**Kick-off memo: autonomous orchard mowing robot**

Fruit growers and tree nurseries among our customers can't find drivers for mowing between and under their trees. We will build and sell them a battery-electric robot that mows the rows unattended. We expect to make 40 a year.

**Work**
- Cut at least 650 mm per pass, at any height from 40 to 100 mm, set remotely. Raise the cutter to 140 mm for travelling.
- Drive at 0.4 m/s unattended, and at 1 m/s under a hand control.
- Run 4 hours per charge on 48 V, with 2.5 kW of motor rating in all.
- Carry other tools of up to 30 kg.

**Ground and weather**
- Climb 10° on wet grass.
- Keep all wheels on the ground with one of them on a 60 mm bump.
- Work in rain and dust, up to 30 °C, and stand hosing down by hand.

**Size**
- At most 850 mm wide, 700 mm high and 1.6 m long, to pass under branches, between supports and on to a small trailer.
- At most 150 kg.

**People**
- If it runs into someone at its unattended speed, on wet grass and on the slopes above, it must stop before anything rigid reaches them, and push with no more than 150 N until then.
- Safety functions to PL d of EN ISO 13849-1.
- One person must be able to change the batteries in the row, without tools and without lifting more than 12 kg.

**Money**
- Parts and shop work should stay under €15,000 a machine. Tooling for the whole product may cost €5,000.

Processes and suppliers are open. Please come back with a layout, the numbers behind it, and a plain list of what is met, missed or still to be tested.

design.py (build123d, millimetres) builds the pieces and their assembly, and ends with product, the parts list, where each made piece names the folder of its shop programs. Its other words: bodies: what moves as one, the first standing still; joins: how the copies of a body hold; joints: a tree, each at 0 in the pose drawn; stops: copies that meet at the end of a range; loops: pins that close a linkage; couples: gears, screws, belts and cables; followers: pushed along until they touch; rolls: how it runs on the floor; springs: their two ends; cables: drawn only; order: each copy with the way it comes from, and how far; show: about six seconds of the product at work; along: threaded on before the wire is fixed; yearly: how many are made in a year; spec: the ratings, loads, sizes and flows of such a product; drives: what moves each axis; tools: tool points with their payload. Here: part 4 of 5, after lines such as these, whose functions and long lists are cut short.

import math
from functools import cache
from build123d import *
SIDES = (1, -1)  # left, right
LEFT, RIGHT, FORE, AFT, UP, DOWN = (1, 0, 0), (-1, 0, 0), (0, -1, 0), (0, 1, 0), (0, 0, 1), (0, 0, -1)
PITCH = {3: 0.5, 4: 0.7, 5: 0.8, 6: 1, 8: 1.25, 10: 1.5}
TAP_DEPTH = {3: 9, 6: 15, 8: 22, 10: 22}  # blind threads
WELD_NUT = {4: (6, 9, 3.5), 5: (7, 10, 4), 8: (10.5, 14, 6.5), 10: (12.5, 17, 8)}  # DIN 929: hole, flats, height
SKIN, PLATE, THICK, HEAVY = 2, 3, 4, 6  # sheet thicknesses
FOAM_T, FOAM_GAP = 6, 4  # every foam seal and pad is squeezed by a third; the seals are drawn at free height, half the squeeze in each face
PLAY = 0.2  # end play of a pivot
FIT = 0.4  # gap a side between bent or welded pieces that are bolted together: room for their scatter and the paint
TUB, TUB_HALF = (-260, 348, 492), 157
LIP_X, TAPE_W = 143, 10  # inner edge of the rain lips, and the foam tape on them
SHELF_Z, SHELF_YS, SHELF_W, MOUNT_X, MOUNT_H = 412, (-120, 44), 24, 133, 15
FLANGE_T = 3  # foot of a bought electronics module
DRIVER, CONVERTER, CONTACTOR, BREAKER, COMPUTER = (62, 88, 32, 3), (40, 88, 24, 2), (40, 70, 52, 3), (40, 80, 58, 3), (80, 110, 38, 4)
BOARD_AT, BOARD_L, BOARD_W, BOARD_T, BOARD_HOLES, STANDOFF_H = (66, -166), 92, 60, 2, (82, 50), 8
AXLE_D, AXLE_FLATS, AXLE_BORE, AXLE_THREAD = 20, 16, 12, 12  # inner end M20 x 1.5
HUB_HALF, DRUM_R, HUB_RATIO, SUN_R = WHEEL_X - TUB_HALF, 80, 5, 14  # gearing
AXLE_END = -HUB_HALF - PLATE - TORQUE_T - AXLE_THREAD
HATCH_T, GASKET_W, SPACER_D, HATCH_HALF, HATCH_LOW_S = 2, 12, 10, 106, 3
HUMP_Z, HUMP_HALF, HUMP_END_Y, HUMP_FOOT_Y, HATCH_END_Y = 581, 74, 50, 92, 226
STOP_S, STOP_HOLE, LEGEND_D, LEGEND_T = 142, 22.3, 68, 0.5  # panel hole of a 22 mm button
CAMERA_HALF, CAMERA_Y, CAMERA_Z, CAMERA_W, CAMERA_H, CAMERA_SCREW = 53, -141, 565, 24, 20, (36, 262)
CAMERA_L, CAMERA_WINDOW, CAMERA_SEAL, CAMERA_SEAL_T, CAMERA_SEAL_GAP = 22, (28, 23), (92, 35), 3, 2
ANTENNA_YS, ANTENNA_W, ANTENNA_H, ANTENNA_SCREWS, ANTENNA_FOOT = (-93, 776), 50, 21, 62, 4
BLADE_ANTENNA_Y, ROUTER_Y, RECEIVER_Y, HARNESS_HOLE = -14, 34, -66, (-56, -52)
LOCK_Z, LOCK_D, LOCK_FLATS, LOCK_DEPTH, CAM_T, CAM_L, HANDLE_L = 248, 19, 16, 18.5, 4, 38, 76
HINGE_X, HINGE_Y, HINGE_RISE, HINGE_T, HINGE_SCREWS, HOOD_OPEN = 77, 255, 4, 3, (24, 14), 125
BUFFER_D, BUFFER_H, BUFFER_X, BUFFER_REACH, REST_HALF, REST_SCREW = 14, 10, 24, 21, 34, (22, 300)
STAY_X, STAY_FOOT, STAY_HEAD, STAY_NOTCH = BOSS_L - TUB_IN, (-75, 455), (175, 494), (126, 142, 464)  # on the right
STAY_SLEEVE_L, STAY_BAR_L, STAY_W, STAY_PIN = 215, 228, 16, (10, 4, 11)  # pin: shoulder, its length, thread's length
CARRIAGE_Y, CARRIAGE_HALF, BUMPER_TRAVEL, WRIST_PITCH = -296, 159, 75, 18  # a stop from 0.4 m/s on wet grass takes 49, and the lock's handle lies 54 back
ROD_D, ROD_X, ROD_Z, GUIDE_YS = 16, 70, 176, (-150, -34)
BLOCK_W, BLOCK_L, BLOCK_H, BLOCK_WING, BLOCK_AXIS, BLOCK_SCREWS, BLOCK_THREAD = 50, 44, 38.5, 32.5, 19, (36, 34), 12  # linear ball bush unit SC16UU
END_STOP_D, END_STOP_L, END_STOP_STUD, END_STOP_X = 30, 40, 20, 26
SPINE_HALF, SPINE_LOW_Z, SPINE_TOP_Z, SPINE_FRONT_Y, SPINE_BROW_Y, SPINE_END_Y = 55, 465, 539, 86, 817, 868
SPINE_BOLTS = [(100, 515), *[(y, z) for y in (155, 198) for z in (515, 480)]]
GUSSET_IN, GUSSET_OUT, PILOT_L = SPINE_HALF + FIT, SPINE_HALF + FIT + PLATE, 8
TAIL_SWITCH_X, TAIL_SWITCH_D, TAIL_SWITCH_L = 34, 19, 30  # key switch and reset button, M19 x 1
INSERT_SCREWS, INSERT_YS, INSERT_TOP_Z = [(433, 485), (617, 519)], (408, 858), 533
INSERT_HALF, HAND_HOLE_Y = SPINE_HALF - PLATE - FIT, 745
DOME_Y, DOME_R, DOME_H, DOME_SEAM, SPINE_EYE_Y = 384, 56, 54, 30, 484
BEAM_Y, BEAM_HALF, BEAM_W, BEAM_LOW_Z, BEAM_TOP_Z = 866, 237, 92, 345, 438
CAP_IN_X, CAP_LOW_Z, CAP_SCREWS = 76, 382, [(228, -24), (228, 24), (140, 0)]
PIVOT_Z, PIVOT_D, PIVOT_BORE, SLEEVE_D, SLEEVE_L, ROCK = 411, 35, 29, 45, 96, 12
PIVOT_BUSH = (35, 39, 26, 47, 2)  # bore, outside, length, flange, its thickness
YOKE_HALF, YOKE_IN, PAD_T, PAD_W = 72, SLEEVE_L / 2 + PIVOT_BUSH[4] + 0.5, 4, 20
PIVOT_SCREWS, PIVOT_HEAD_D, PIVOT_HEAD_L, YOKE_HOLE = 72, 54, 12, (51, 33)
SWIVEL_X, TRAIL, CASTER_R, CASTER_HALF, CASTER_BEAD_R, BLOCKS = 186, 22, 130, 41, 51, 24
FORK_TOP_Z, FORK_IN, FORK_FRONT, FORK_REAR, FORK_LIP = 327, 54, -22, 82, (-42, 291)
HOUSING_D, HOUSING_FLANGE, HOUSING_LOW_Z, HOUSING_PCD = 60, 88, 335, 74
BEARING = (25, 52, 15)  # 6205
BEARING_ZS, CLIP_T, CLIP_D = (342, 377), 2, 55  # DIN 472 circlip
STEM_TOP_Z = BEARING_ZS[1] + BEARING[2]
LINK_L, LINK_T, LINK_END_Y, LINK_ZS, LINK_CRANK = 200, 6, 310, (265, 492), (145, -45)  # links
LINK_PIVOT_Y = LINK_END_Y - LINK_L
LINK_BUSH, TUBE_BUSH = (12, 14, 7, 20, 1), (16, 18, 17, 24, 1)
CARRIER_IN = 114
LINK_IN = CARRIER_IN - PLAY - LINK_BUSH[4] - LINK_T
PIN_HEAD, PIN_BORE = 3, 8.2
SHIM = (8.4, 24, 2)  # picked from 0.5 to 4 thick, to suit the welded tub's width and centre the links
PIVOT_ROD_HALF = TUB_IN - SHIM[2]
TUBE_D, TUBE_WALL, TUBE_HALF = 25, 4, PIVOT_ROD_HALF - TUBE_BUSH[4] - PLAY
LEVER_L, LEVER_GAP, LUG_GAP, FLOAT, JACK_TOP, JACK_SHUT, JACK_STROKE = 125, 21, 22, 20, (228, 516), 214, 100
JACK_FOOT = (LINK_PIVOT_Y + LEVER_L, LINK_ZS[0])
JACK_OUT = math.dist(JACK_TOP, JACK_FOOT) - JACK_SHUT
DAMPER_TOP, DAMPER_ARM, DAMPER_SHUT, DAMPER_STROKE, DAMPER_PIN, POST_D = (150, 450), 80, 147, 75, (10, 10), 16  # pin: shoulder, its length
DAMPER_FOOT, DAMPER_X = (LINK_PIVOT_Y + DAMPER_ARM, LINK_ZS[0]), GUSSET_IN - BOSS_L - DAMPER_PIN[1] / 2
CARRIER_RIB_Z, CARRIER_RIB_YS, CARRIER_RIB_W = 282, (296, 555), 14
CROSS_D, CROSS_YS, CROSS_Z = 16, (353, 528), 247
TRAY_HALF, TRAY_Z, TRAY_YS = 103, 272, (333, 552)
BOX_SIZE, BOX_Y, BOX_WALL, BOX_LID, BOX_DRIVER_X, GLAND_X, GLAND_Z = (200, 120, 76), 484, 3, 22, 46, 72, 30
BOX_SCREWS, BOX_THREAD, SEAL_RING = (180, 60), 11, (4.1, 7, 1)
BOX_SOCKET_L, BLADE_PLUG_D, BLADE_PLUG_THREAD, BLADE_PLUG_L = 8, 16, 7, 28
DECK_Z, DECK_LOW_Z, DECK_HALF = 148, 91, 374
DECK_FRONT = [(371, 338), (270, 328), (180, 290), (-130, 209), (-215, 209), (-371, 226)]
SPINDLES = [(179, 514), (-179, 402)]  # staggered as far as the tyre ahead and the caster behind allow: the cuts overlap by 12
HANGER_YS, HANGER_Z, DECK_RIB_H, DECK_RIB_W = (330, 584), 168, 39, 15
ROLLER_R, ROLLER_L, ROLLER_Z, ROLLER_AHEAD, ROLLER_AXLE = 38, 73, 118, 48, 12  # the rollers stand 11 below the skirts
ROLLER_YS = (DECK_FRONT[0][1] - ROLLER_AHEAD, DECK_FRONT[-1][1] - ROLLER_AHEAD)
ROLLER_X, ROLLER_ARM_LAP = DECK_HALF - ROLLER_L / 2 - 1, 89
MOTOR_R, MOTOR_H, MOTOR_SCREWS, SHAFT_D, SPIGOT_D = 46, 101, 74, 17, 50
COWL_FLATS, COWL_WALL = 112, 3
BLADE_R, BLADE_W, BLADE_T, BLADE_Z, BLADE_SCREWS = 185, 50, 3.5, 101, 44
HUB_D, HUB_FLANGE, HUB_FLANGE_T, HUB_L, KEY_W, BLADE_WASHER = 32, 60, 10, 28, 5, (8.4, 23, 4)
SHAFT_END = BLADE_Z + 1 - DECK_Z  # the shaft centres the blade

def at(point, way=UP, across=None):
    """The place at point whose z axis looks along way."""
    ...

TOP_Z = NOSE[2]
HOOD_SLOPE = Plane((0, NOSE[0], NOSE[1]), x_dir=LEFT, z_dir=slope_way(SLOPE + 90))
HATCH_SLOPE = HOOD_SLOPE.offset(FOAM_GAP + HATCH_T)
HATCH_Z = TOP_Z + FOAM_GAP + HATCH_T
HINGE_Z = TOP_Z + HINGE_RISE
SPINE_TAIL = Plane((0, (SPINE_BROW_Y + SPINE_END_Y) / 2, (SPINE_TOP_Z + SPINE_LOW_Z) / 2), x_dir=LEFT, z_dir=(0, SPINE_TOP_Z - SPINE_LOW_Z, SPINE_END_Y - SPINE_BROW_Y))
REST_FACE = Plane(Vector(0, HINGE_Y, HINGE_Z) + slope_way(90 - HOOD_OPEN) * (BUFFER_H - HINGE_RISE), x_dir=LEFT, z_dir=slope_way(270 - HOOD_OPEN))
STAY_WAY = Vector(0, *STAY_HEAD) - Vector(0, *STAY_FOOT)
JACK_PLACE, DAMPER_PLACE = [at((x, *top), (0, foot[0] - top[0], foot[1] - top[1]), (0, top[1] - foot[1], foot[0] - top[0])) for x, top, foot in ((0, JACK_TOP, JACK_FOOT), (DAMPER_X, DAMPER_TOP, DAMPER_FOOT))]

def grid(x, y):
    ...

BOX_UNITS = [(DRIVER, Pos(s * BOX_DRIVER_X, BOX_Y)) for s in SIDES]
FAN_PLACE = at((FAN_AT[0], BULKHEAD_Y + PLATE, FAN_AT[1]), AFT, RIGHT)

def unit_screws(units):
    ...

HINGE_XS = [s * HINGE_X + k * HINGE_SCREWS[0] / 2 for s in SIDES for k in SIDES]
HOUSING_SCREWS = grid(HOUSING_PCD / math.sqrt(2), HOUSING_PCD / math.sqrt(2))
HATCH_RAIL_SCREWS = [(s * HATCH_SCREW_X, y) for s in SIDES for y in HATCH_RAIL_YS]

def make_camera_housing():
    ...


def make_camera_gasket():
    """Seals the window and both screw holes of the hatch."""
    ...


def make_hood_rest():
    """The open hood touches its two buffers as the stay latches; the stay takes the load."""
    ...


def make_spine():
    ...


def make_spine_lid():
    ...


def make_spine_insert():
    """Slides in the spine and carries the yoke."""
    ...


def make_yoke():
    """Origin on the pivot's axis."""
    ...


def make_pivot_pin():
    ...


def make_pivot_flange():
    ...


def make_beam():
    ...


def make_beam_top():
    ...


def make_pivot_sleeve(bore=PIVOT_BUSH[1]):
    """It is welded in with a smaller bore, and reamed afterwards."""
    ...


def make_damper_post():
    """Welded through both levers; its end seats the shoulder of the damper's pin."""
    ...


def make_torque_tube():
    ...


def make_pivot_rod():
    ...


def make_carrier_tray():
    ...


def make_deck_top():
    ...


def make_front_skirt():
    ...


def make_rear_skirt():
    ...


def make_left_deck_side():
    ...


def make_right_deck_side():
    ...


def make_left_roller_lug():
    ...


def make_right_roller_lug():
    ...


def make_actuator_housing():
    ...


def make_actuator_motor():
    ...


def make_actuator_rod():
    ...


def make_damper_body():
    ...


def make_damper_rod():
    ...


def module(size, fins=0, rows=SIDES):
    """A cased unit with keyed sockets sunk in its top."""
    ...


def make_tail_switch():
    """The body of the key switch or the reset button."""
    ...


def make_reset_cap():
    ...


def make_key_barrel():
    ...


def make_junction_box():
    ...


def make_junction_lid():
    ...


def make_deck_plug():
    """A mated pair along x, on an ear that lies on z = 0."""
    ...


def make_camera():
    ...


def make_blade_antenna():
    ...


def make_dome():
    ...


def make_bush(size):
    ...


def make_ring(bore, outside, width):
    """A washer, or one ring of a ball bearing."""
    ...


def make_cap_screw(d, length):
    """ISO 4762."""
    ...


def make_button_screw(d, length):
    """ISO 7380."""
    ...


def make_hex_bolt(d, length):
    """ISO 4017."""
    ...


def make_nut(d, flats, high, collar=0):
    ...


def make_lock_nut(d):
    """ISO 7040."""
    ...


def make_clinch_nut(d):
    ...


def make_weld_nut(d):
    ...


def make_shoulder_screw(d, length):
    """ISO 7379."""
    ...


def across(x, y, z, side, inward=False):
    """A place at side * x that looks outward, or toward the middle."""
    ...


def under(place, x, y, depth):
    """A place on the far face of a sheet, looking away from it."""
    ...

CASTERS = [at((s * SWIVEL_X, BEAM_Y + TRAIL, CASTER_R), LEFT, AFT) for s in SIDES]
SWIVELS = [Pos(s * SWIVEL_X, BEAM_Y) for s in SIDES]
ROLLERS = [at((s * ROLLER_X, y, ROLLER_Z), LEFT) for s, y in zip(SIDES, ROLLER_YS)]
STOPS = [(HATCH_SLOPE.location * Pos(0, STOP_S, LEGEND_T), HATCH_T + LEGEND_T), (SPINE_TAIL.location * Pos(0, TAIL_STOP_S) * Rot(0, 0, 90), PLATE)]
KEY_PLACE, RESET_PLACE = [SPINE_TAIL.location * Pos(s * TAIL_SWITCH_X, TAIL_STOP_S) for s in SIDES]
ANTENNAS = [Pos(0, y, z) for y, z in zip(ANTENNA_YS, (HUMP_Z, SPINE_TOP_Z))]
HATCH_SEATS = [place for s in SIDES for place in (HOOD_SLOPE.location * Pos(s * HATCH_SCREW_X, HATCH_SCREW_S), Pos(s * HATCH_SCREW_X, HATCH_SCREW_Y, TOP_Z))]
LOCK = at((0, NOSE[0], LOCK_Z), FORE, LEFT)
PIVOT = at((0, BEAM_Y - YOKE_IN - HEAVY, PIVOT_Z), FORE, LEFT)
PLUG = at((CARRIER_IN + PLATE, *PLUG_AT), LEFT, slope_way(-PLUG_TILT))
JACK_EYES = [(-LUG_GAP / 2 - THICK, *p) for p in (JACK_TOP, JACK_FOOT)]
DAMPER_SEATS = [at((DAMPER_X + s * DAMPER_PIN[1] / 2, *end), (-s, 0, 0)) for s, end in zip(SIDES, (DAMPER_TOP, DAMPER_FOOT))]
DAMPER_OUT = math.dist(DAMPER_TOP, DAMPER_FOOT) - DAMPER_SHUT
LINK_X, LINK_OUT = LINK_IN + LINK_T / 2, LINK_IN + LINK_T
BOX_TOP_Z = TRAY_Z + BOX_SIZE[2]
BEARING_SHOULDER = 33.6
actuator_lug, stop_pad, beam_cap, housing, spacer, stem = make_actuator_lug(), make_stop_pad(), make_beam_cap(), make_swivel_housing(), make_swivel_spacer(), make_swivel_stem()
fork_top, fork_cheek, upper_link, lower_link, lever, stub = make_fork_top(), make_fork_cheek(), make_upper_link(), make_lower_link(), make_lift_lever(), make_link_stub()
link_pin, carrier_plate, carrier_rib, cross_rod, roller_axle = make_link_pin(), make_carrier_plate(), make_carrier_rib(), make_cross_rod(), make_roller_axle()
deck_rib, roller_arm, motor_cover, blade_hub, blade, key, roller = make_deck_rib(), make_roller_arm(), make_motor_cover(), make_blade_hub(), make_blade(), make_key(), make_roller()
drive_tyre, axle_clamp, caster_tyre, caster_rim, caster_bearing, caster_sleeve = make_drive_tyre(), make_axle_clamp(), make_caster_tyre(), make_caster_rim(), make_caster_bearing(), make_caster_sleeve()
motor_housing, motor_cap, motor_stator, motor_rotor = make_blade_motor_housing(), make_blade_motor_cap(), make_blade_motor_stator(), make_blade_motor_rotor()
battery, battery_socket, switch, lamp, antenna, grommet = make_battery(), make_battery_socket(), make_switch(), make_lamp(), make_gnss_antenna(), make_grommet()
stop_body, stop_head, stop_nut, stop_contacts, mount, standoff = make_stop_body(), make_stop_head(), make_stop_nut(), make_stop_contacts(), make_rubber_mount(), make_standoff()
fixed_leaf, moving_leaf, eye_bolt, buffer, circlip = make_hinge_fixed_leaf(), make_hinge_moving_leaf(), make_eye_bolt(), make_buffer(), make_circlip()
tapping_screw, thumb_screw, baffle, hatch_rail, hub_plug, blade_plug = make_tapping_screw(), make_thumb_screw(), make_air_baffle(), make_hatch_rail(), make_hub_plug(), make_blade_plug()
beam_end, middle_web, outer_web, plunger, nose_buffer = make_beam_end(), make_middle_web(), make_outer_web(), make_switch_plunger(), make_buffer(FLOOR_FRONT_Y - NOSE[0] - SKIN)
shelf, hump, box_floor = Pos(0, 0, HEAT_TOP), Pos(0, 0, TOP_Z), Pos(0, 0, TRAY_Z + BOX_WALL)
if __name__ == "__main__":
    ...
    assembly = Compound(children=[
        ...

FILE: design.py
        *[Pos(0, 0, HATCH_Z - HATCH_T / 2) * Rot(0, 90 - 90 * s, 0) * hatch_rail for s in SIDES],  # Hatch rail
        *[Pos(x, y, HATCH_Z) * make_clinch_nut(5) for x, y in HATCH_RAIL_SCREWS],  # Rail clinch nut
        *[under(hump, x, y, SKIN) * make_button_screw(5, 12) for x, y in HATCH_RAIL_SCREWS],  # Rail screw
        *[seat * Pos(0, 0, FOAM_GAP + HATCH_T) * make_ring(5.3, 15, 1) for seat in HATCH_SEATS],  # Hatch washer
        *[seat * Pos(0, 0, FOAM_GAP + HATCH_T + 1) * make_button_screw(5, 12) for seat in HATCH_SEATS],  # Hatch screw
        Pos() * make_camera_housing(),  # Camera housing-1
        HATCH_SLOPE.location * Pos(0, CAMERA_SCREW[1], (CAMERA_SEAL_GAP - CAMERA_SEAL_T) / 2) * make_camera_gasket(),  # Camera gasket-1
        at((0, CAMERA_Y, CAMERA_Z), FORE, LEFT) * make_camera(),  # Camera-1
        *[under(HATCH_SLOPE.location, s * CAMERA_SCREW[0], CAMERA_SCREW[1], HATCH_T) * tapping_screw for s in SIDES],  # Camera screw
        *[place * antenna for place in ANTENNAS],  # Satellite antenna
        *[under(ANTENNAS[0], s * ANTENNA_SCREWS / 2, 0, HATCH_T) * make_clinch_nut(4) for s in SIDES],  # Hatch clinch nut
        *[place * Pos(s * ANTENNA_SCREWS / 2, 0, ANTENNA_FOOT) * make_button_screw(4, 10) for place in ANTENNAS for s in SIDES],  # Antenna screw
        Pos(0, BLADE_ANTENNA_Y, HUMP_Z) * make_blade_antenna(),  # Mobile antenna-1
        HATCH_SLOPE.location * Pos(0, STOP_S) * make_ring(STOP_HOLE, LEGEND_D, LEGEND_T),  # Legend plate-1
        *[place * stop_body for place, _ in STOPS],  # Stop button body
        *[place * stop_head for place, _ in STOPS],  # Stop button head
        *[place * Pos(0, 0, -t) * stop_nut for place, t in STOPS],  # Stop button nut
        *[place * stop_contacts for place, _ in STOPS],  # Stop button contacts

        Pos() * make_spine(),  # Spine-1
        Pos(0, 0, SPINE_TOP_Z) * make_spine_lid(),  # Spine lid-1
        *[at((x, HINGE_Y + HINGE_SCREWS[1], SPINE_TOP_Z), DOWN) * make_clinch_nut(5) for x in HINGE_XS],  # Lid clinch nut
        *[at((s * x, y, SPINE_TOP_Z - t), DOWN) * make_clinch_nut(4) for (x, y), t in ((REST_SCREW, 0), ((ANTENNA_SCREWS / 2, ANTENNA_YS[1]), PLATE)) for s in SIDES],  # Spine clinch nut
        *[Pos(s * (LUG_GAP + THICK) / 2, *JACK_TOP) * actuator_lug for s in SIDES],  # Actuator lug
        *[across(GUSSET_OUT, y, z, s) * make_button_screw(8, 16) for s in SIDES for y, z in SPINE_BOLTS],  # Spine screw
        *[across(SPINE_HALF - PLATE, y, z, s, True) * make_weld_nut(8) for s in SIDES for y, z in SPINE_BOLTS],  # Spine weld nut
        Pos() * make_hood_rest(),  # Hood rest-1
        *[Pos(s * REST_SCREW[0], REST_SCREW[1], TOP_Z + SKIN) * make_button_screw(4, 8) for s in SIDES],  # Rest screw
        *[under(REST_FACE.location, s * BUFFER_X, BUFFER_REACH, 0) * buffer for s in SIDES],  # Hood buffer
        Pos(0, DOME_Y, TOP_Z) * make_dome(),  # Dome antenna-1
        at((0, DOME_Y, SPINE_TOP_Z - PLATE), DOWN) * make_nut(16, 24, 8),  # Dome nut-1
        Pos(0, SPINE_EYE_Y, TOP_Z) * eye_bolt,  # Spine eye-1
        at((0, SPINE_EYE_Y, SPINE_TOP_Z - PLATE), DOWN) * make_nut(8, 13, 6.8),  # Eye nut-1
        KEY_PLACE * make_tail_switch(),  # Key switch body-1
        KEY_PLACE * make_key_barrel(),  # Key switch barrel-1
        RESET_PLACE * make_tail_switch(),  # Reset button body-1
        RESET_PLACE * make_reset_cap(),  # Reset button cap-1
        *[under(place, 0, 0, PLATE) * make_nut(TAIL_SWITCH_D, 22, 3) for place in (KEY_PLACE, RESET_PLACE)],  # Tail switch nut
        Pos() * make_spine_insert(),  # Spine insert-1
        *[across(INSERT_HALF - PLATE, y, z, s, True) * make_weld_nut(10) for s in SIDES for y, z in INSERT_SCREWS],  # Insert weld nut
        *[across(SPINE_HALF, y, z, s) * make_button_screw(10, 16) for s in SIDES for y, z in INSERT_SCREWS],  # Insert screw
        Pos(0, BEAM_Y, PIVOT_Z) * make_yoke(),  # Yoke-1
        *[Pos(s * (YOKE_HALF - PAD_W / 2), BEAM_Y, SPINE_LOW_Z - HEAVY) * stop_pad for s in SIDES],  # Stop pad
        PIVOT * make_pivot_flange(),  # Pivot flange-1
        PIVOT * Pos(0, 0, THICK) * make_pivot_pin(),  # Pivot pin-1
        *[PIVOT * Pos(s * PIVOT_SCREWS / 2, 0, THICK) * make_hex_bolt(6, 10) for s in SIDES],  # Pivot bolt

        Pos(0, BEAM_Y, 0) * make_beam(),  # Beam-1
        *[Pos(s * (BEAM_HALF - PLATE / 2), BEAM_Y, 0) * beam_end for s in SIDES],  # Beam end
        Pos(0, BEAM_Y, BEAM_TOP_Z) * make_beam_top(),  # Beam top-1
        at((0, BEAM_Y, PIVOT_Z), AFT) * make_pivot_sleeve(),  # Pivot sleeve-1
        *[at((0, BEAM_Y + s * SLEEVE_L / 2, PIVOT_Z), (0, s, 0)) * make_bush(PIVOT_BUSH) for s in SIDES],  # Pivot bush
        *[Pos(0, BEAM_Y, 0) * Rot(0, 0, 90 - 90 * s) * beam_cap for s in SIDES],  # Beam cap
        *[Pos(s * x, BEAM_Y + y, BEAM_TOP_Z + SKIN) * make_button_screw(4, 8) for s in SIDES for x, y in CAP_SCREWS],  # Cap screw
        *[swivel * Pos(0, 0, HOUSING_LOW_Z) * housing for swivel in SWIVELS],  # Swivel housing
        *[swivel * Pos(x, y, BEAM_LOW_Z + PLATE) * make_cap_screw(6, 12) for swivel in SWIVELS for x, y in HOUSING_SCREWS],  # Housing screw
        *[swivel * Pos(0, 0, z) * make_ring(BEARING_SHOULDER + 0.1, *BEARING[1:]) for z in BEARING_ZS for swivel in SWIVELS],  # Swivel bearing outer ring
        *[swivel * Pos(0, 0, z) * make_ring(BEARING[0], BEARING_SHOULDER, BEARING[2]) for z in BEARING_ZS for swivel in SWIVELS],  # Swivel bearing inner ring
        *[swivel * Pos(0, 0, BEARING_ZS[0] + BEARING[2]) * spacer for swivel in SWIVELS],  # Swivel spacer
        *[swivel * Pos(0, 0, BEARING_ZS[0] - CLIP_T) * circlip for swivel in SWIVELS],  # Circlip
        *[swivel * Pos(0, 0, FORK_TOP_Z) * stem for swivel in SWIVELS],  # Swivel stem
        *[swivel * Pos(0, 0, STEM_TOP_Z) * make_ring(10.5, 30, 2.5) for swivel in SWIVELS],  # Stem washer
        *[swivel * Pos(0, 0, STEM_TOP_Z + 2.5) * make_hex_bolt(10, 20) for swivel in SWIVELS],  # Stem bolt
        *[swivel * Pos(0, 0, FORK_TOP_Z) * fork_top for swivel in SWIVELS],  # Fork top
        *[swivel * Pos(k * (FORK_IN + THICK / 2), 0, 0) * fork_cheek for swivel in SWIVELS for k in SIDES],  # Fork cheek
        *[wheel * caster_tyre for wheel in CASTERS],  # Caster tyre
        *[wheel * caster_rim for wheel in CASTERS],  # Caster rim
        *[wheel * at((0, 0, k * 30), (0, 0, k)) * caster_bearing for wheel in CASTERS for k in SIDES],  # Caster bearing
        *[wheel * caster_sleeve for wheel in CASTERS],  # Caster sleeve
        *[across(SWIVEL_X + FORK_IN + THICK, BEAM_Y + TRAIL, CASTER_R, s) * make_hex_bolt(10, 130) for s in SIDES],  # Caster bolt
        *[across(SWIVEL_X - FORK_IN - THICK, BEAM_Y + TRAIL, CASTER_R, s, True) * make_lock_nut(10) for s in SIDES],  # Caster nut

        at((0, LINK_PIVOT_Y, LINK_ZS[0]), LEFT) * make_torque_tube(),  # Torque tube-1
        *[Pos(s * (LEVER_GAP + THICK) / 2, LINK_PIVOT_Y, LINK_ZS[0]) * lever for s in SIDES],  # Lift lever
        DAMPER_SEATS[1] * make_damper_post(),  # Damper post-1
        *[Pos(s * LINK_X, LINK_PIVOT_Y, LINK_ZS[0]) * lower_link for s in SIDES],  # Lower link
        *[across(TUBE_HALF, LINK_PIVOT_Y, LINK_ZS[0], s) * make_bush(TUBE_BUSH) for s in SIDES],  # Tube bush
        at((0, LINK_PIVOT_Y, LINK_ZS[0]), LEFT) * make_pivot_rod(),  # Pivot rod-1
        *[across(PIVOT_ROD_HALF, LINK_PIVOT_Y, LINK_ZS[0], s) * make_ring(*SHIM) for s in SIDES],  # Pivot shim
        *[across(TUB_HALF, LINK_PIVOT_Y, LINK_ZS[0], s) * make_button_screw(8, 20) for s in SIDES],  # Pivot rod screw
        *[Pos(s * LINK_X, LINK_PIVOT_Y, LINK_ZS[1]) * upper_link for s in SIDES],  # Upper link
        *[across(LINK_OUT, y, z, s) * make_bush(LINK_BUSH) for y, z in [*[(LINK_END_Y, z) for z in LINK_ZS], (LINK_PIVOT_Y, LINK_ZS[1])] for s in SIDES],  # Link bush
        *[across(CARRIER_IN, LINK_PIVOT_Y, LINK_ZS[1], s) * make_ring(6.4, 18, 1.6) for s in SIDES],  # Stub washer
        *[across(CARRIER_IN + 1.6, LINK_PIVOT_Y, LINK_ZS[1], s) * make_button_screw(6, 12) for s in SIDES],  # Stub screw
        *[across(LINK_IN - PLAY, LINK_END_Y, z, s) * link_pin for z in LINK_ZS for s in SIDES],  # Link pin
        *[across(LINK_IN - PLAY - PIN_HEAD, LINK_END_Y, z, s, True) * make_button_screw(8, 25) for z in LINK_ZS for s in SIDES],  # Link pin bolt
        *[across(CARRIER_IN + PLATE, LINK_END_Y, z, s) * make_lock_nut(8) for z in LINK_ZS for s in SIDES],  # Link pin nut
        JACK_PLACE * make_actuator_housing(),  # Actuator housing-1
        JACK_PLACE * make_actuator_motor(),  # Actuator motor-1
        JACK_PLACE * Pos(0, 0, JACK_OUT) * make_actuator_rod(),  # Actuator rod-1

        *[at(eye, LEFT) * make_shoulder_screw(6, 30) for eye in JACK_EYES],  # Actuator pin
        *[at(eye, RIGHT) * make_ring(5.3, 10, 1) for eye in JACK_EYES],  # Actuator pin washer
        *[at(eye, RIGHT) * Pos(0, 0, 1) * make_lock_nut(5) for eye in JACK_EYES],  # Actuator pin nut
        DAMPER_PLACE * make_damper_body(),  # Damper body-1
        DAMPER_PLACE * Pos(0, 0, DAMPER_OUT) * make_damper_rod(),  # Damper rod-1
        *[seat * make_shoulder_screw(*DAMPER_PIN) for seat in DAMPER_SEATS],  # Damper pin
        *[Pos(s * (CARRIER_IN + PLATE / 2), 0, 0) * carrier_plate for s in SIDES],  # Carrier plate
        *[Pos(s * (CARRIER_IN + PLATE), 0, CARRIER_RIB_Z) * Rot(0, 90 - 90 * s, 0) * carrier_rib for s in SIDES],  # Carrier rib
        Pos() * make_carrier_tray(),  # Carrier tray-1
        *[at((0, y, CROSS_Z), LEFT) * cross_rod for y in CROSS_YS],  # Cross rod
        *[across(CARRIER_IN + PLATE, y, CROSS_Z, s) * make_button_screw(8, 20) for s in SIDES for y in CROSS_YS],  # Cross rod screw
        Pos(0, BOX_Y, TRAY_Z) * make_junction_box(),  # Junction box-1
        *[box_floor * place * module(DRIVER, 7) for _, place in BOX_UNITS],  # Blade controller
        *[at((x, y, TRAY_Z), DOWN) * make_ring(*SEAL_RING) for x, y in unit_screws(BOX_UNITS)],  # Box seal
        *[at((x, y, TRAY_Z - SEAL_RING[2]), DOWN) * make_cap_screw(4, 14) for x, y in unit_screws(BOX_UNITS)],  # Box unit screw
        *[box_floor * Pos(x, y, FLANGE_T) * make_lock_nut(4) for x, y in unit_screws(BOX_UNITS)],  # Box unit nut
        *[at((x, BOX_Y + y, TRAY_Z - PLATE), DOWN) * make_button_screw(5, 12) for x, y in grid(*BOX_SCREWS)],  # Box screw
        *[at((s * GLAND_X, BOX_Y + BOX_SIZE[1] / 2 + BOX_SOCKET_L, TRAY_Z + GLAND_Z), AFT) * blade_plug for s in SIDES],  # Blade plug
        Pos(0, BOX_Y, BOX_TOP_Z - BOX_LID) * make_junction_lid(),  # Junction lid-1
        *[Pos(x, BOX_Y + y, BOX_TOP_Z - 6) * make_cap_screw(4, 25) for x, y in grid(BOX_SIZE[0] - 14, BOX_SIZE[1] - 14)],  # Junction lid screw
        PLUG * make_deck_plug(),  # Deck plug-1
        PLUG * Pos(0, 0, 5) * make_button_screw(5, 16),  # Plug screw-1
        under(PLUG, 0, 0, PLATE) * make_lock_nut(5),  # Plug nut-1

        Pos() * make_deck_top(),  # Deck top-1
        Pos() * make_front_skirt(),  # Front skirt-1
        Pos() * make_rear_skirt(),  # Rear skirt-1
        Pos(DECK_HALF - PLATE / 2, DECK_FRONT[0][1], 0) * make_left_deck_side(),  # Left deck side-1
        Pos(PLATE / 2 - DECK_HALF, DECK_FRONT[-1][1], 0) * make_right_deck_side(),  # Right deck side-1
        *[Pos(s * (DECK_HALF + PLATE / 2), y + ROLLER_AHEAD, 0) * roller_arm for s, y in zip(SIDES, ROLLER_YS)],  # Roller arm
        Pos(ROLLER_X - (ROLLER_L + 2 + PLATE) / 2, ROLLER_YS[0], ROLLER_Z) * make_left_roller_lug(),  # Left roller lug-1
        Pos((ROLLER_L + 2 + PLATE) / 2 - ROLLER_X, ROLLER_YS[1], ROLLER_Z) * make_right_roller_lug(),  # Right roller lug-1
        *[Pos(s * (TRAY_HALF + FIT), sum(HANGER_YS) / 2, DECK_Z) * Rot(0, 0, 90 - 90 * s) * deck_rib for s in SIDES],  # Deck rib
        *[across(TRAY_HALF + FIT + PLATE, y, HANGER_Z, s) * make_hex_bolt(8, 16) for s in SIDES for y in HANGER_YS],  # Deck bolt
        *[across(TRAY_HALF - PLATE, y, HANGER_Z, s, True) * make_weld_nut(8) for s in SIDES for y in HANGER_YS],  # Deck weld nut
        *[place * roller for place in ROLLERS],  # Deck roller
        *[place * roller_axle for place in ROLLERS],  # Roller axle
        *[place * at((0, 0, k * (ROLLER_L / 2 + 1 + PLATE)), (0, 0, k)) * make_button_screw(6, 16) for place in ROLLERS for k in SIDES],  # Roller screw
        *[Pos(x, y, DECK_Z) * motor_housing for x, y in SPINDLES],  # Blade motor housing
        *[Pos(x, y, DECK_Z) * motor_cap for x, y in SPINDLES],  # Blade motor cap
        *[Pos(x, y, DECK_Z) * motor_stator for x, y in SPINDLES],  # Blade motor stator
        *[Pos(x, y, DECK_Z) * motor_rotor for x, y in SPINDLES],  # Blade motor rotor
        *[Pos(x, y, DECK_Z + z) * make_ring(20.04, 42, 12) for x, y in SPINDLES for z in (-6, MOTOR_H - 17)],  # Blade motor bearing
        *[at((x + u, y + v, DECK_Z - PLATE), DOWN) * make_button_screw(8, 16) for x, y in SPINDLES for u, v in grid(MOTOR_SCREWS, MOTOR_SCREWS)],  # Motor screw
        *[Pos(x, y, DECK_Z) * motor_cover for x, y in SPINDLES],  # Motor cover
        *[Pos(x + u, y + v, DECK_Z + MOTOR_H + COWL_WALL) * make_button_screw(4, 12) for x, y in SPINDLES for u, v in grid(MOTOR_SCREWS, MOTOR_SCREWS)],  # Motor cover screw
        *[Pos(x + SHAFT_D / 2 - 3, y, BLADE_Z + BLADE_T + HUB_L / 2) * key for x, y in SPINDLES],  # Key
        *[Pos(x, y, BLADE_Z + BLADE_T) * blade_hub for x, y in SPINDLES],  # Blade hub
        *[Pos(x, y, BLADE_Z) * blade for x, y in SPINDLES],  # Blade
        *[at((x, y, BLADE_Z), DOWN) * make_ring(*BLADE_WASHER) for x, y in SPINDLES],  # Blade washer
        *[at((x, y, BLADE_Z - BLADE_WASHER[2]), DOWN) * make_hex_bolt(8, 20) for x, y in SPINDLES],  # Blade bolt
        *[at((x + k * BLADE_SCREWS / 2, y, BLADE_Z), DOWN) * make_hex_bolt(6, 12) for x, y in SPINDLES for k in SIDES],  # Blade drive bolt
    ])


# ---------------------------------------------------------------- product

STEEL, STRONG, STAINLESS = "mild steel S235", "structural steel S355", "stainless steel 304"
DARK, GREY, WHITE, YELLOW, ZINC, BLACK = "#39424c paint", "#5d6469 paint", "#e9edf2 paint", "#f0a01e paint", "zinc steel", "black plastic"
MADE = [
    (STEEL, DARK, "Battery floor, Battery rail, Belly lug, Bulkhead, Gusset, Middle web, Outer web, Side plate, Left rain lip, Right rain lip, Shelf bar, Air baffle, Belly pan, Left wheel cover, Right wheel cover, "
                  "Cover rib, Hood, Stay lug, Bumper, Spine, Spine lid, Actuator lug, Spine insert, Yoke, Beam, Beam end, Beam top, Beam cap, Lift lever, Carrier plate, Carrier rib, Carrier tray, Cross rod"),
    (STRONG, DARK, "Torque plate, Eye boss, Pivot sleeve, Torque tube, Damper post, Lower link, Upper link, Swivel housing"),
    (STEEL, GREY, "Fork cheek, Pivot flange"),
    (STRONG, GREY, "Fork top, Swivel stem"),
    (STAINLESS, DARK, "Link stub"),
    (STAINLESS, GREY, "Pivot pin"),
    (STEEL, YELLOW, "Deck top, Front skirt, Rear skirt, Left deck side, Right deck side, Left roller lug, Right roller lug, Roller arm, Deck rib"),
    (STEEL, ZINC, "Battery keeper, Guide plate, Bumper flag, Hood rest, Swivel spacer"),
    (STRONG, ZINC, "Bumper carriage, Carriage bar, Bumper bracket, Bumper link"),
    ("steel C45", ZINC, "Link pin, Blade hub"),
    (STAINLESS, "stainless steel", "Bumper wing, Pivot rod, Roller axle"),
    ("hardened shaft steel", "chrome", "Guide rod"),
    ("spring steel", ZINC, "Bumper spring"),
    ("aluminium 6061-T6", "aluminium", "Heat plate"),
    ("aluminium 5052-H32", WHITE, "Hatch, Hatch rail"),
    ("PA12", "black paint", "Camera housing"),
    ("PA12", "#33363a plastic", "Motor cover"),
    ("rubber EPDM", "black rubber", "Stop pad"),
    ("foam", "black rubber", "Hood seal, Keeper pad, Pack pad, Slope gasket, Top gasket, Camera gasket"),  # closed-cell EPDM
    ("FR4", "green plastic", "Stop board")]
# Every screw and nut without a nylon insert or a jam nut, the thumb screws apart, is set with medium thread locker.
STANDARD = {
    "ISO4762 M3x6": "Board screw", "ISO4762 M3x8": "Belly screw", "ISO4762 M3x14": "Switch screw", "ISO4762 M4x6": "Back unit screw",
    "ISO4762 M4x8": "Hump unit screw, Shelf unit screw, Socket screw, Link sensor screw", "ISO4762 M4x10": "Mount screw, Combiner screw", "ISO4762 M4x14": "Box unit screw",
    "ISO4762 M4x20": "Clamp screw, Hood switch screw", "ISO4762 M4x25": "Junction lid screw", "ISO4762 M4x30": "Fan screw, Hood tag screw", "ISO4762 M6x12": "Housing screw", "ISO4762 M6x16": "Bumper link screw",
    "ISO7380 M4x8": "Rest screw, Cap screw", "ISO7380 M4x10": "Antenna screw, Lamp screw, Cam screw", "ISO7380 M4x12": "Motor cover screw", "ISO7380 M5x10": "Hinge screw",
    "ISO7380 M5x12": "Hatch screw, Rail screw, Ball bush screw, Box screw", "ISO7380 M5x16": "Plug screw", "ISO7380 M6x12": "Stub screw", "ISO7380 M6x16": "Roller screw", "ISO7380 M6x20": "Clamp foot screw",
    "ISO7380 M8x16": "Motor screw, Wing screw, Bracket screw, Flag screw, Guide plate screw, Spine screw", "ISO7380 M8x20": "Pivot rod screw, Cross rod screw, Carriage screw", "ISO7380 M8x25": "Link pin bolt",
    "ISO7380 M10x16": "Insert screw",
    "ISO4017 M4x6": "Clip bolt, Riser clip bolt", "ISO4017 M4x12": "Striker", "ISO4017 M6x10": "Pivot bolt", "ISO4017 M6x12": "Cover bolt, Blade drive bolt", "ISO4017 M8x16": "Deck bolt", "ISO4017 M8x20": "Blade bolt",
    "ISO4017 M10x20": "Stem bolt", "ISO4017 M10x130": "Caster bolt", "ISO10511 M4": "Box unit nut", "ISO7040 M5": "Actuator pin nut, Plug nut", "ISO7040 M6": "Bumper link nut, Clamp foot nut",
    "ISO7040 M8": "Wing lock nut, Bracket nut, Link pin nut", "ISO7040 M10": "Caster nut", "ISO4032 M4": "Striker nut", "ISO4032 M8": "Eye nut", "ISO4035 M16": "Dome nut",
    "ISO4035 M20x1.5": "Axle nut", "ISO7089 M5": "Actuator pin washer", "ISO7089 M6": "Cover washer",
    "CLINCH M4": "Hatch clinch nut, Hood small clinch nut, Spine clinch nut", "CLINCH M5": "Hood clinch nut, Lid clinch nut, Rail clinch nut", "CLINCH M6": "Cover clinch nut",
    "TAPPING 2.9x13": "Camera screw", "FOOT 14x10": "Hood buffer", "FOOT 14x4": "Nose buffer", "BEARING 6205": "Swivel bearing outer ring, Swivel bearing inner ring"}  # bearings sealed on both sides


def bought(name, material, finish, grams, *threads, **words):
    return {"bought": name, "material": material, "finish": finish, "grams": grams, **({"threads": list(threads)} if threads else {}), **words}


def thread(male, d, start, end, pitch=None):
    """start and end are points, or heights on the z axis."""
    start, end = [p if isinstance(p, tuple) else (0, 0, p) for p in (start, end)]
    return {"male": male, "d": d, "pitch": pitch or PITCH[d], "from": start, "to": end}


def tapped(d, points, start, end):
    return [thread(False, d, (*p, start), (*p, end)) for p in points]


def copies(name, *numbers):
    """The copies of these numbers; one number alone counts from 1."""
    return [f"{name}-{k}" for k in (range(1, numbers[0] + 1) if len(numbers) == 1 else numbers)]


def each(names, k=1):
    """Copy k of each name."""
    return [f"{name}-{k}" for name in names.split(", ")]


def joined(how, first, others):
    return [[other, first, how] for other in others]


def put(names, way=None, travel=60):
    return {"put": names if isinstance(names, list) else [names], **({"from": tuple(way), "travel": travel} if way else {})}


def threaded(names, *moves):
    """Put in by several straight moves, listed from its place outward."""
    return {"put": names if isinstance(names, list) else [names], "path": moves}


def group(name, steps, way, travel):
    return [{"group": name, "steps": steps}, put("@" + name, way, travel)]


def hinge(name, on, moves, point, axis, **words):
    return {"name": name, "type": "hinge", "on": on, "moves": moves, "at": tuple(point), "axis": axis, **words}


HUB_MOTOR = "hub motor wheel 48 V 500 W with planetary gearbox 5:1, 24 V spring brake, Hall sensors and tyre 3.50-8"
BLADE_MOTOR = "brushless mower motor 48 V 750 W, 3300 rpm, with Hall sensors"
ACTUATOR = f"electric linear actuator 24 V, 1500 N, 6 mm/s, stroke {JACK_STROKE}, with end switches and position potentiometer, IP66"
CASTER_WHEEL = "pneumatic wheel 260 x 85 (3.00-4), block tread, ball bearings and axle sleeve"
STOP_BUTTON = "low mushroom stop switch for a 22 mm hole, head 30, latching, twist release, two NC contacts, IP66"
SWITCH = "sealed snap-action switch, V3 size, IP67, 5 A, sprung plunger, moulded lead 1 m"
KEY_SWITCH, RESET_BUTTON = "panel key switch 19 mm, 2 positions, two contacts, IP67", "panel push button 19 mm, momentary, flush, IP67"
DAMPER = f"hydraulic damper with eyes 10, stroke {DAMPER_STROKE}, length {DAMPER_SHUT + DAMPER_STROKE}, damps in extension only, set to 640 N at 45 mm/s, 1800 N at most"
FAN = "axial fan 80 x 80 x 25, 24 V 4 W, 90 m3/h, IP68, with speed signal"
T_LOCK, HOOD_HINGE, BOX = "quarter-turn T-handle lock, 19 mm body", "hinge 40 x 44, black zinc, M5", "die-cast aluminium junction box 200 x 120 x 76, IP66, with a gland M16, a membrane vent and two panel sockets"
STAY = "telescopic lid stay 245 to 382, latches when fully out, 1 kN"
EYE = bought("eye bolt DIN580 M8, 140 kg, steel C15E, zinc-plated", "steel", ZINC, 47, thread(True, 8, 0, -13))
CAM_THREAD = thread(False, 4, -LOCK_DEPTH - CAM_T, 10 - LOCK_DEPTH - CAM_T)
GROMMET = bought("rubber grommet for a 20 mm hole, 20 x 15, 3 mm panel", "rubber", "black rubber", 1.6, flexible=True)
WIDE_CLIP = bought("rubber-lined P-clip 15 mm, hole 4.5", "steel", ZINC, 6)
LIP_SEAL = bought(f"self-adhesive EPDM foam tape {TAPE_W} x {FOAM_T}, closed cell", "foam", "black rubber", 5)
UNITS = {
    "Hub axle": bought(HUB_MOTOR, "steel", ZINC, 330, thread(True, AXLE_D, -HUB_HALF - PLATE, AXLE_END, 1.5)), "Hub stator": bought(HUB_MOTOR, "steel", "steel", 1150), "Hub winding": bought(HUB_MOTOR, "copper", "copper", 520),
    "Hub brake": bought(HUB_MOTOR, "steel", "blackened steel", 1100), "Hub planets": bought(HUB_MOTOR, "steel", "steel", 600), "Hub rotor": bought(HUB_MOTOR, "steel", "steel", 1250),
    "Hub ring gear": bought(HUB_MOTOR, "steel", "steel", 260), "Hub shell": bought(HUB_MOTOR, "aluminium", "#4a4c4e paint", 1430), "Hub lid": bought(HUB_MOTOR, "aluminium", "#4a4c4e paint", 340),
    "Hub bearing": bought(HUB_MOTOR, "steel", "steel", 85), "Drive tyre": bought(HUB_MOTOR, "rubber", "black rubber", 1900),
    "Axle clamp": bought("flanged shaft support SHF20", "aluminium", "aluminium", 47, thread(False, 4, (-0.75, 16, 14), (-10, 16, 14))),
    "Caster tyre": bought(CASTER_WHEEL, "rubber", "black rubber", 950), "Caster rim": bought(CASTER_WHEEL, "steel", "#45413d paint", 560),
    "Caster bearing": bought(CASTER_WHEEL, "steel", "steel", 69), "Caster sleeve": bought(CASTER_WHEEL, "steel", ZINC, 235),
    "Deck roller": bought("anti-scalp roller 76 x 73, bore 12", "HDPE", BLACK, 240),
    "Blade motor housing": bought(BLADE_MOTOR, "aluminium", "aluminium", 410, *tapped(8, grid(MOTOR_SCREWS, MOTOR_SCREWS), 0, 16)),
    "Blade motor cap": bought(BLADE_MOTOR, "aluminium", "aluminium", 150, *tapped(4, grid(MOTOR_SCREWS, MOTOR_SCREWS), MOTOR_H, MOTOR_H - 12)),
    "Blade motor stator": bought(BLADE_MOTOR, "steel", "copper", 1350), "Blade motor bearing": bought(BLADE_MOTOR, "steel", "steel", 69),
    "Blade motor rotor": bought(BLADE_MOTOR, "steel", "steel", 950, thread(False, 8, SHAFT_END, SHAFT_END + TAP_DEPTH[8])),
    "Blade": bought("mower blade 370 x 50 x 3.5, centre hole 17.1, hardened, ground edges", "steel", "blackened steel", 540),
    "Blade washer": bought("hardened heavy washer DIN6340 M8, 23 x 4", "steel", "blackened steel", 11),
    "Key": bought("feather key 5 x 5 x 20 with round ends, DIN 6885", "steel", "steel", 3.7),
    "Actuator housing": bought(ACTUATOR, "aluminium", "aluminium", 450), "Actuator motor": bought(ACTUATOR, "steel", "black paint", 273), "Actuator rod": bought(ACTUATOR, "steel", "chrome", 277),
    "Actuator pin": bought("shoulder screw 6 x 30, M5, ISO 7379, 12.9", "steel", "blackened steel", 10.4, thread(True, 5, 0, -9.5)),
    "Damper body": bought(DAMPER, "steel", "black paint", 170), "Damper rod": bought(DAMPER, "steel", "chrome", 65),
    "Damper pin": bought("shoulder screw 10 x 10, M8, ISO 7379, A2", "stainless steel", "stainless steel", 21, thread(True, 8, 0, -13)),
    "Pivot shim": bought("stainless shim washer 8.4 x 24, from a set 0.5 to 4 thick", STAINLESS, "stainless steel", 6.3),
    "Battery pack": bought("lithium-ion battery pack 48 V 30 Ah, 60 A, 100 A peak, with protection board, fuse and thermistor, IP65", "ABS", BLACK, 9500),
    "Battery socket": bought("sealed blind-mate battery socket 2 + 4 poles, 75 A, with 3 mm lead-in", "PA6-GF30", BLACK, 70),
    "Pack combiner": bought("two-pack battery combiner 48 V, 2 x 75 A, 200 A peak, an electronic switch for each pack, key switch input, CAN, IP67", "aluminium", "aluminium", 190),
    "Thumb screw": bought("knurled thumb screw DIN464 M5 x 10", "steel", ZINC, 15, thread(True, 5, 0, -10)),
    "Rubber mount": bought("rubber buffer mount 15 x 15 M4, stud 10 mm and tapped hole", "rubber", "black rubber", 7, thread(True, 4, 0, -10), thread(False, 4, MOUNT_H, MOUNT_H - 6)),
    "Standoff": bought("hexagon spacer M3 x 8, stud and tapped hole", "brass", "brass", 1.6, thread(True, 3, 0, -5), thread(False, 3, STANDOFF_H, STANDOFF_H - 6)),
    "Wheel controller": bought("brushless motor controller 48 V, 20 A, 40 A peak, CAN, safe torque off, Hall outputs, IP67", "aluminium", "aluminium", 240),
    "Blade controller": bought("brushless motor controller 48 V, 20 A, 40 A peak, CAN, brakes when its supply drops, IP67", "aluminium", "aluminium", 240),
    "Converter": bought("DC/DC converter 48 V to 24 V 10 A, fused, IP67", "aluminium", "aluminium", 130),
    "Contactor": bought("sealed DC contactor 48 V 100 A, 200 A peak, coil 24 V with fast suppressor, with precharge and mirror contact", "PA6-GF30", BLACK, 230),
    "Safety controller": bought("configurable safety controller 24 V 4 W, PL d, two-channel inputs, speed monitor, force-guided outputs 6 A, reset input, CANopen Safety, IP67", "aluminium", "#e8c020 paint", 340),
    "Tilt sensor": bought("two-channel safety inclination and acceleration sensor 24 V 1 W, PL d, CANopen Safety, IP67", "aluminium", "aluminium", 60),
    "Radio receiver": bought("safety radio receiver 24 V 2 W for a hand control with stop and hold-to-run key, PL d, CANopen Safety, IP67", "PA6-GF30", BLACK, 110),
    "Hood switch": bought("coded RFID safety switch 24 V 1 W, PL d, reads to 10 mm, IP67", "PBT-GF30", BLACK, 30), "Hood tag": bought("coded RFID tag 40 x 26 x 17", "PBT-GF30", BLACK, 22),
    "Key switch body": bought(KEY_SWITCH, STAINLESS, "stainless steel", 24, thread(True, TAIL_SWITCH_D, 0, -16, 1)), "Key switch barrel": bought(KEY_SWITCH, STAINLESS, "stainless steel", 8),
    "Reset button body": bought(RESET_BUTTON, STAINLESS, "stainless steel", 22, thread(True, TAIL_SWITCH_D, 0, -16, 1)), "Reset button cap": bought(RESET_BUTTON, STAINLESS, "stainless steel", 4),
    "Tail switch nut": bought("thin panel nut M19x1, hexagon 22, 3 thick, brass", "brass", "nickel", 3.5, thread(False, TAIL_SWITCH_D, 0, 3, 1)),
    "Fan frame": bought(FAN, "PBT-GF30", BLACK, 75), "Fan rotor": bought(FAN, "PBT-GF30", BLACK, 30), "Fan filter": bought("filter guard for an 80 mm fan, with washable mat", "ABS", BLACK, 25),
    "Breaker": bought("DC circuit breaker 100 A 80 V, IP67", "PA6-GF30", BLACK, 200),
    "Fuse block": bought("sealed fuse block 58 V with two feeds and a negative bus, fuses 10, 30, 30 and 50 A", "PA6-GF30", BLACK, 150),
    "Computer": bought("vehicle computer 24 V 15 W with CAN, inertial unit and switched outputs, IP67", "aluminium", "black paint", 420),
    "Router": bought("mobile and wifi router 24 V 5 W", "aluminium", "aluminium", 130), "Receiver": bought("dual-antenna RTK satellite receiver 24 V 2 W", "aluminium", "black paint", 80),
    "Satellite antenna": bought("multi-band satellite antenna, screw mount with base gasket, IP67", "ABS", BLACK, 90), "Mobile antenna": bought("flat mobile antenna, sealing adhesive mount, IP67", "ABS", BLACK, 30),
    "Dome antenna": bought("wifi dome antenna 112 mm, stud M16", "ABS", BLACK, 220, thread(True, 16, 0, -17, 2)),
    "Camera": bought("network camera 24 V 2 W, IP67", "aluminium", "black paint", 30), "Lamp": bought("LED marker lamp 24 V 2 W, IP67", "PC", "#cfd4da plastic", 45),
    "Bumper switch": bought(SWITCH, "PBT-GF30", BLACK, 7), "Switch plunger": bought(SWITCH, "PBT-GF30", "red plastic", 0.1),
    "Stop button body": bought(STOP_BUTTON, "PA6", "#c9a13c plastic", 14, thread(True, 22, -0.5, -13, 1.5)), "Stop button head": bought(STOP_BUTTON, "PA6", "#d0202a plastic", 12),
    "Stop button nut": bought(STOP_BUTTON, "PA6", BLACK, 2, thread(False, 22, 0, -6, 1.5)), "Stop button contacts": bought(STOP_BUTTON, "PA6", BLACK, 28),
    "Junction box": bought(BOX, "aluminium", "#d3d5d2 paint", 540, *tapped(4, grid(BOX_SIZE[0] - 14, BOX_SIZE[1] - 14), BOX_SIZE[2] - BOX_LID, BOX_SIZE[2] - BOX_LID - 14),
                           *tapped(5, grid(*BOX_SCREWS), 0, BOX_THREAD), *[thread(False, BLADE_PLUG_D, *[(s * GLAND_X, BOX_SIZE[1] / 2 + y, GLAND_Z) for y in (BOX_SOCKET_L, 0)], 1) for s in SIDES]),
    "Box seal": bought("bonded seal M4, 4.1 x 7 x 1, nitrile", "steel", ZINC, 0.15),
    "Junction lid": bought(BOX, "aluminium", "#d3d5d2 paint", 305),
    "Deck plug": bought("sealed keyed connector pair, 2 + 4 poles, 50 A, 80 A peak", "PA6-GF30", BLACK, 60),
    "Blade plug": bought("sealed keyed screw plug M16, 3 + 5 poles, 25 A, 45 A peak, IP67", "PA6-GF30", BLACK, 20, thread(True, BLADE_PLUG_D, 0, -BLADE_PLUG_THREAD, 1)),
    "Hub plug": bought("sealed keyed hub motor connector pair, 15 mm, 3 + 7 poles, 25 A, 45 A peak, IP67", "TPU", BLACK, 22),
    "Edge trim": bought("self-gripping PVC edge trim with steel core, for 5 mm plate", "PVC", BLACK, 14, flexible=True),
    "Legend plate": bought("blank round legend plate 68 mm for a 22 mm stop button, self-adhesive", "PVC", "#b4b6bc plastic", 2.2),
    "Grommet": GROMMET, "Floor grommet": GROMMET,
    "Hood grommet": bought("rubber grommet for a 20 mm hole, 20 x 15, 2 mm panel", "rubber", "black rubber", 1.4, flexible=True),
    "Hinge fixed leaf": bought(HOOD_HINGE, "zinc", "black paint", 23), "Hinge moving leaf": bought(HOOD_HINGE, "zinc", "black paint", 18),
    "Lock body": bought(T_LOCK, "zinc", "black paint", 40, thread(True, LOCK_D, 0, -18, 1)), "Lock handle": bought(T_LOCK, "zinc", "black paint", 120, CAM_THREAD),
    "Lock nut": bought("lock body nut M19 x 1", "steel", ZINC, 7, thread(False, LOCK_D, 0, 4, 1)), "Lock cam": bought("flat lock cam 38 x 4 mm, square 7", "steel", ZINC, 24),
    "Stay sleeve": bought(STAY, "steel", ZINC, 150), "Stay bar": bought(STAY, "steel", ZINC, 108),
    "Stay pin": bought("hexagon head shoulder bolt M8, shoulder 10 x 4", "steel", ZINC, 11.4, thread(True, 8, 0, -STAY_PIN[2])),
    "Cable clip": bought("rubber-lined P-clip 12 mm, hole 4.5", "steel", ZINC, 5), "Riser clip": bought("rubber-lined P-clip 8 mm, hole 4.5", "steel", ZINC, 4), "Deck clip": WIDE_CLIP, "Plug clip": WIDE_CLIP,
    "Left lip seal": LIP_SEAL, "Right lip seal": LIP_SEAL,
    "Hatch spacer": bought("aluminium round spacer M5 x 4, plain, outside 10", "aluminium", "aluminium", 0.6),
    "Lifting eye": EYE, "Spine eye": EYE,
    "Ball bush": bought("housed linear ball bush 16, block 50 x 44 x 38.5, 774 N", "aluminium", "aluminium", 200, *tapped(5, grid(*BLOCK_SCREWS), 0, BLOCK_THREAD)),
    "End stop": bought("rubber stop buffer 30 x 40 M8, stud 20 mm", "rubber", "black rubber", 48, thread(True, 8, 0, -END_STOP_STUD)),
    "Link bush": bought("flanged plain bush 12 x 14 x 7, flange 20, plastic", "acetal (POM)", "dark grey plastic", 0.6),
    "Tube bush": bought("flanged plain bush 16 x 18 x 17, flange 24, plastic", "acetal (POM)", "dark grey plastic", 1.6),
    "Pivot bush": bought("flanged plain bush 35 x 39 x 26, flange 47, plastic", "acetal (POM)", "dark grey plastic", 10.3),
    "Circlip": bought("bore circlip DIN 472 52 x 2, groove 55 x 2.15", "spring steel", "blackened steel", 8.8, flexible=True),
    **{f"{name} weld nut": bought(f"hexagon weld nut DIN929 M{d}", STEEL, finish, grams, thread(False, d, WELD_NUT[d][2], -0.9))
       for name, d, finish, grams in (("Socket", 4, DARK, 1.6), ("Keeper", 5, DARK, 2.2), ("Stay", 8, DARK, 6), ("Spine", 8, DARK, 6), ("Deck", 8, DARK, 6), ("Insert", 10, DARK, 10.5))},
    "Cam washer": bought("large or penny washer ISO7093 M4, 12 x 1, zinc steel", "steel", ZINC, 0.8),
    "Hatch washer": bought("large or penny washer ISO7093 M5, 15 x 1, zinc steel", "steel", ZINC, 1.2),
    "Stub washer": bought("large or penny washer ISO7093 M6, 18 x 1.6, zinc steel", "steel", ZINC, 2.8),
    "Stem washer": bought("large or penny washer ISO7093 M10, 30 x 2.5, zinc steel", "steel", ZINC, 12)}

HANDS = [(1, 1, "left"), (2, -1, "right")]  # copy number, side, word
FAR = 200  # travel that takes a unit clear of the robot
HOOD_FACE, TAIL_FACE, JACK_WAY = HOOD_SLOPE.z_dir, SPINE_TAIL.z_dir, tuple(Plane(JACK_PLACE).z_dir)


def pair(name, k):
    """Both copies that belong to side k."""
    return copies(name, 2 * k - 1, 2 * k)


def four(name, k):
    return copies(name, *range(4 * k - 3, 4 * k + 1))


def hub_parts(k):
    return each("Hub axle, Hub stator, Hub winding, Hub brake, Hub planets, Hub rotor, Hub ring gear, Hub shell, Hub lid, Drive tyre", k) + pair("Hub bearing", k)


def stop_button(k, way):
    return [put(each("Stop button body, Stop button head", k), way), put(f"Stop button nut-{k}", -way, 30), put(f"Stop button contacts-{k}", -way, 30)]


bodies = {
    "frame": ["Battery floor-1"],
    "bumper": each("Bumper, Bumper carriage, Carriage bar, Bumper flag") + [c for name, count in (("Guide rod", 2), ("Carriage screw", 2), ("Flag screw", 2), ("Bumper bracket", 2), ("Bracket screw", 4), ("Bumper wing", 2),
              ("Wing screw", 6), ("Wing lock nut", 6), ("Bumper link", 2), ("Bumper link screw", 6), ("Bumper link nut", 6), ("Bracket nut", 4), ("Striker", 2), ("Striker nut", 2)) for c in copies(name, count)],
    "hood": each("Hood, Lock body, Lock nut, Router, Receiver, Hood grommet, Slope gasket, Top gasket, Hatch, Camera housing, Camera, Satellite antenna, Mobile antenna, Stop button body, Stop button nut, "
                 "Stop button contacts, Stay lug, Stay weld nut, Hood tag, Camera gasket, Legend plate") + ["Stay pin-2"] + copies("Hinge screw", 5, 6, 7, 8) + copies("Cable clip", 3, 4) + copies("Clip bolt", 4, 5)
            + [c for name, count in (("Hood clinch nut", 8), ("Hood small clinch nut", 12), ("Hatch spacer", 8), ("Hinge moving leaf", 2), ("Nose buffer", 2), ("Lamp", 2), ("Lamp screw", 4), ("Hump unit screw", 4),
                 ("Hatch screw", 4), ("Hatch washer", 4), ("Camera screw", 2), ("Hatch clinch nut", 2), ("Antenna screw", 2), ("Hatch rail", 2), ("Rail clinch nut", 4), ("Rail screw", 4), ("Hood tag screw", 2)) for c in copies(name, count)],
    "lock": each("Lock handle, Lock cam, Cam washer, Cam screw"), "stay sleeve": ["Stay sleeve-1"], "stay bar": ["Stay bar-1"],
    "front stop head": ["Stop button head-1"], "rear stop head": ["Stop button head-2"], "key": ["Key switch barrel-1"], "reset cap": ["Reset button cap-1"], "fan": ["Fan rotor-1"],
    "beam": each("Beam, Beam top, Pivot sleeve") + [c for name, count in (("Beam end", 2), ("Pivot bush", 2), ("Beam cap", 2), ("Cap screw", 6), ("Swivel housing", 2), ("Housing screw", 8), ("Swivel bearing outer ring", 4),
            ("Circlip", 2)) for c in copies(name, count)],
    "rocker": each("Torque tube, Damper post") + each("Actuator pin, Actuator pin washer, Actuator pin nut, Damper pin, Tilt sensor", 2)
              + [c for name in ("Lift lever", "Lower link", "Tube bush", "Link bush", "Link sensor screw") for c in copies(name, 2)],
    "actuator": each("Actuator housing, Actuator motor"), "actuator rod": ["Actuator rod-1"], "damper": ["Damper body-1"], "damper rod": ["Damper rod-1"],
    "carrier": each("Carrier tray, Junction box, Junction lid, Deck plug, Plug screw, Plug nut, Deck top, Front skirt, Rear skirt, Left deck side, Right deck side, Left roller lug, Right roller lug")
               + [c for name in "Carrier plate, Carrier rib, Cross rod, Blade controller, Blade plug, Deck rib, Roller arm, Roller axle, Blade motor housing, Blade motor cap, Blade motor stator, Motor cover".split(", ") for c in copies(name, 2)]
               + [c for name in "Link pin, Link pin bolt, Link pin nut, Cross rod screw, Box screw, Box seal, Box unit screw, Box unit nut, Junction lid screw, Deck bolt, Deck weld nut, Roller screw, Blade motor bearing".split(", ") for c in copies(name, 4)]
               + copies("Motor screw", 8) + copies("Motor cover screw", 8)}
joints = [
    {"name": "bumper", "type": "slide", "on": "frame", "moves": "bumper", "at": (0, GUIDE_YS[0], ROD_Z), "axis": AFT, "range": [0, BUMPER_TRAVEL]},
    hinge("hood", "frame", "hood", (0, HINGE_Y, HINGE_Z), RIGHT, range=[0, HOOD_OPEN], after={"lock": 90}, holds_by=["Stay sleeve-1", "Stay bar-1"]),  # the stay holds it only when fully open
    hinge("stay swing", "frame", "stay sleeve", (STAY_X, *STAY_FOOT), LEFT),
    {"name": "stay", "type": "slide", "on": "stay sleeve", "moves": "stay bar", "at": (STAY_X, *STAY_HEAD), "axis": tuple(STAY_WAY.normalized())},
    hinge("lock", "hood", "lock", LOCK.position, FORE, range=[0, 90], holds_by=["Lock handle-1", "Lock body-1"]),
    *[{"name": f"{end} stop", "type": "slide", "on": on, "moves": f"{end} stop head", "at": tuple(place.position), "axis": tuple(-Plane(place).z_dir), "range": [0, 4],
       "holds_by": [f"Stop button head-{k}", f"Stop button body-{k}"]} for k, (end, on, (place, _)) in enumerate(zip(("front", "rear"), ("hood", "frame"), STOPS), 1)],
    hinge("key", "frame", "key", KEY_PLACE.position, tuple(TAIL_FACE), range=[0, 90], holds_by=each("Key switch barrel, Key switch body")),
    {"name": "reset", "type": "slide", "on": "frame", "moves": "reset cap", "at": tuple(RESET_PLACE.position), "axis": tuple(-TAIL_FACE), "range": [0, 2.5], "holds_by": each("Reset button cap, Reset button body")},
    hinge("fan", "frame", "fan", FAN_PLACE.position, AFT),
    hinge("beam", "frame", "beam", (0, BEAM_Y, PIVOT_Z), AFT, range=[-ROCK, ROCK], holds_by="load"),
    hinge("actuator swing", "frame", "actuator", (0, *JACK_TOP), LEFT),
    {"name": "lift", "type": "slide", "on": "actuator", "moves": "actuator rod", "at": (0, *JACK_FOOT), "axis": JACK_WAY, "range": [-37, 44]},  # cutting height 160 to 30; the actuator is fully in at the top, where the open hood still clears the carrier
    hinge("damper swing", "frame", "damper", (DAMPER_X, *DAMPER_TOP), LEFT),
    {"name": "damper", "type": "slide", "on": "damper", "moves": "damper rod", "at": (DAMPER_X, *DAMPER_FOOT), "axis": tuple(Plane(DAMPER_PLACE).z_dir)},
    hinge("rocker", "frame", "rocker", (0, LINK_PIVOT_Y, LINK_ZS[0]), LEFT),
    hinge("carrier", "rocker", "carrier", (0, LINK_END_Y, LINK_ZS[0]), LEFT)]
loops = [{"between": ["actuator rod", "rocker"], "at": (0, *JACK_FOOT), "axis": LEFT},  # the pin lies in a slot and leaves its top end on a bump
         {"between": ["damper rod", "rocker"], "at": (DAMPER_X, *DAMPER_FOOT), "axis": LEFT},
         {"between": ["stay bar", "hood"], "at": (STAY_X, *STAY_HEAD), "axis": LEFT}]
couples = []
drives = [{"joint": "lift", "by": ["Actuator housing-1", "Actuator rod-1"], "rated": 1500, "peak": 1500, "speed": 6, "brake": True}]
joins = [
    *joined("weld", "Battery floor-1", copies("Battery rail", 3) + copies("Eye boss", 4, 5, 6, 7) + copies("Side plate", 2) + ["Bulkhead-1"] + copies("Keeper weld nut", 2)),
    *joined("weld", "Bulkhead-1", copies("Gusset", 2) + copies("Side plate", 2) + copies("Middle web", 2) + copies("Outer web", 4) + copies("Socket weld nut", 6)),
    ["Eye boss-3", "Side plate-2", "weld"], ["Eye boss-8", "Gusset-1", "weld"], *joined("weld", "Damper post-1", copies("Lift lever", 2)), *joined("weld", "Hatch-1", copies("Hatch rail", 2)),
    *joined("weld", "Stay lug-1", each("Hood, Stay weld nut")), ["Carriage bar-1", "Bumper carriage-1", "weld"],
    *joined("weld", "Spine-1", ["Spine lid-1", *copies("Actuator lug", 2), *copies("Spine weld nut", 10)]), ["Yoke-1", "Spine insert-1", "weld"], ["Pivot pin-1", "Pivot flange-1", "weld"],
    *joined("weld", "Beam-1", ["Beam top-1", "Pivot sleeve-1", *copies("Beam end", 2)]), *joined("weld", "Torque tube-1", copies("Lift lever", 2) + copies("Lower link", 2)),
    *joined("weld", "Carrier tray-1", copies("Cross rod", 2) + copies("Deck weld nut", 4)),
    *joined("weld", "Deck top-1", each("Front skirt, Rear skirt, Left deck side, Right deck side") + copies("Deck rib", 2)), *joined("weld", "Front skirt-1", each("Left roller lug, Right roller lug")),
    *joined("press", "Pivot sleeve-1", copies("Pivot bush", 2)), *joined("press", "Torque tube-1", copies("Tube bush", 2)),
    *joined("press", "Spine lid-1", copies("Lid clinch nut", 4) + copies("Spine clinch nut", 2)), *joined("press", "Spine-1", copies("Spine clinch nut", 3, 4)),
    *joined("press", "Hood-1", copies("Hood clinch nut", 8) + copies("Hood small clinch nut", 12)), *joined("press", "Hatch-1", copies("Hatch clinch nut", 2)), *joined("weld", "Spine insert-1", copies("Insert weld nut", 4)),
    *joined("snap", "Bulkhead-1", copies("Grommet", 4)), *joined("snap", "Battery floor-1", copies("Floor grommet", 3)), ["Hood grommet-1", "Hood-1", "snap"], ["Edge trim-1", "Heat plate-1", "clamp"],
    ["Hood seal-1", "Bulkhead-1", "glue"], ["Keeper pad-1", "Battery keeper-1", "glue"], ["Pack pad-1", "Shelf bar-2", "glue"],
    ["Camera-1", "Camera housing-1", "glue"], *joined("glue", "Hatch-1", each("Mobile antenna, Legend plate")), *joined("glue", "Hood-1", each("Slope gasket, Top gasket") + copies("Nose buffer", 2)),
    *joined("glue", "Yoke-1", copies("Stop pad", 2)), *joined("glue", "Hood rest-1", copies("Hood buffer", 2))]
covers, forks, deck_units = [], [], []
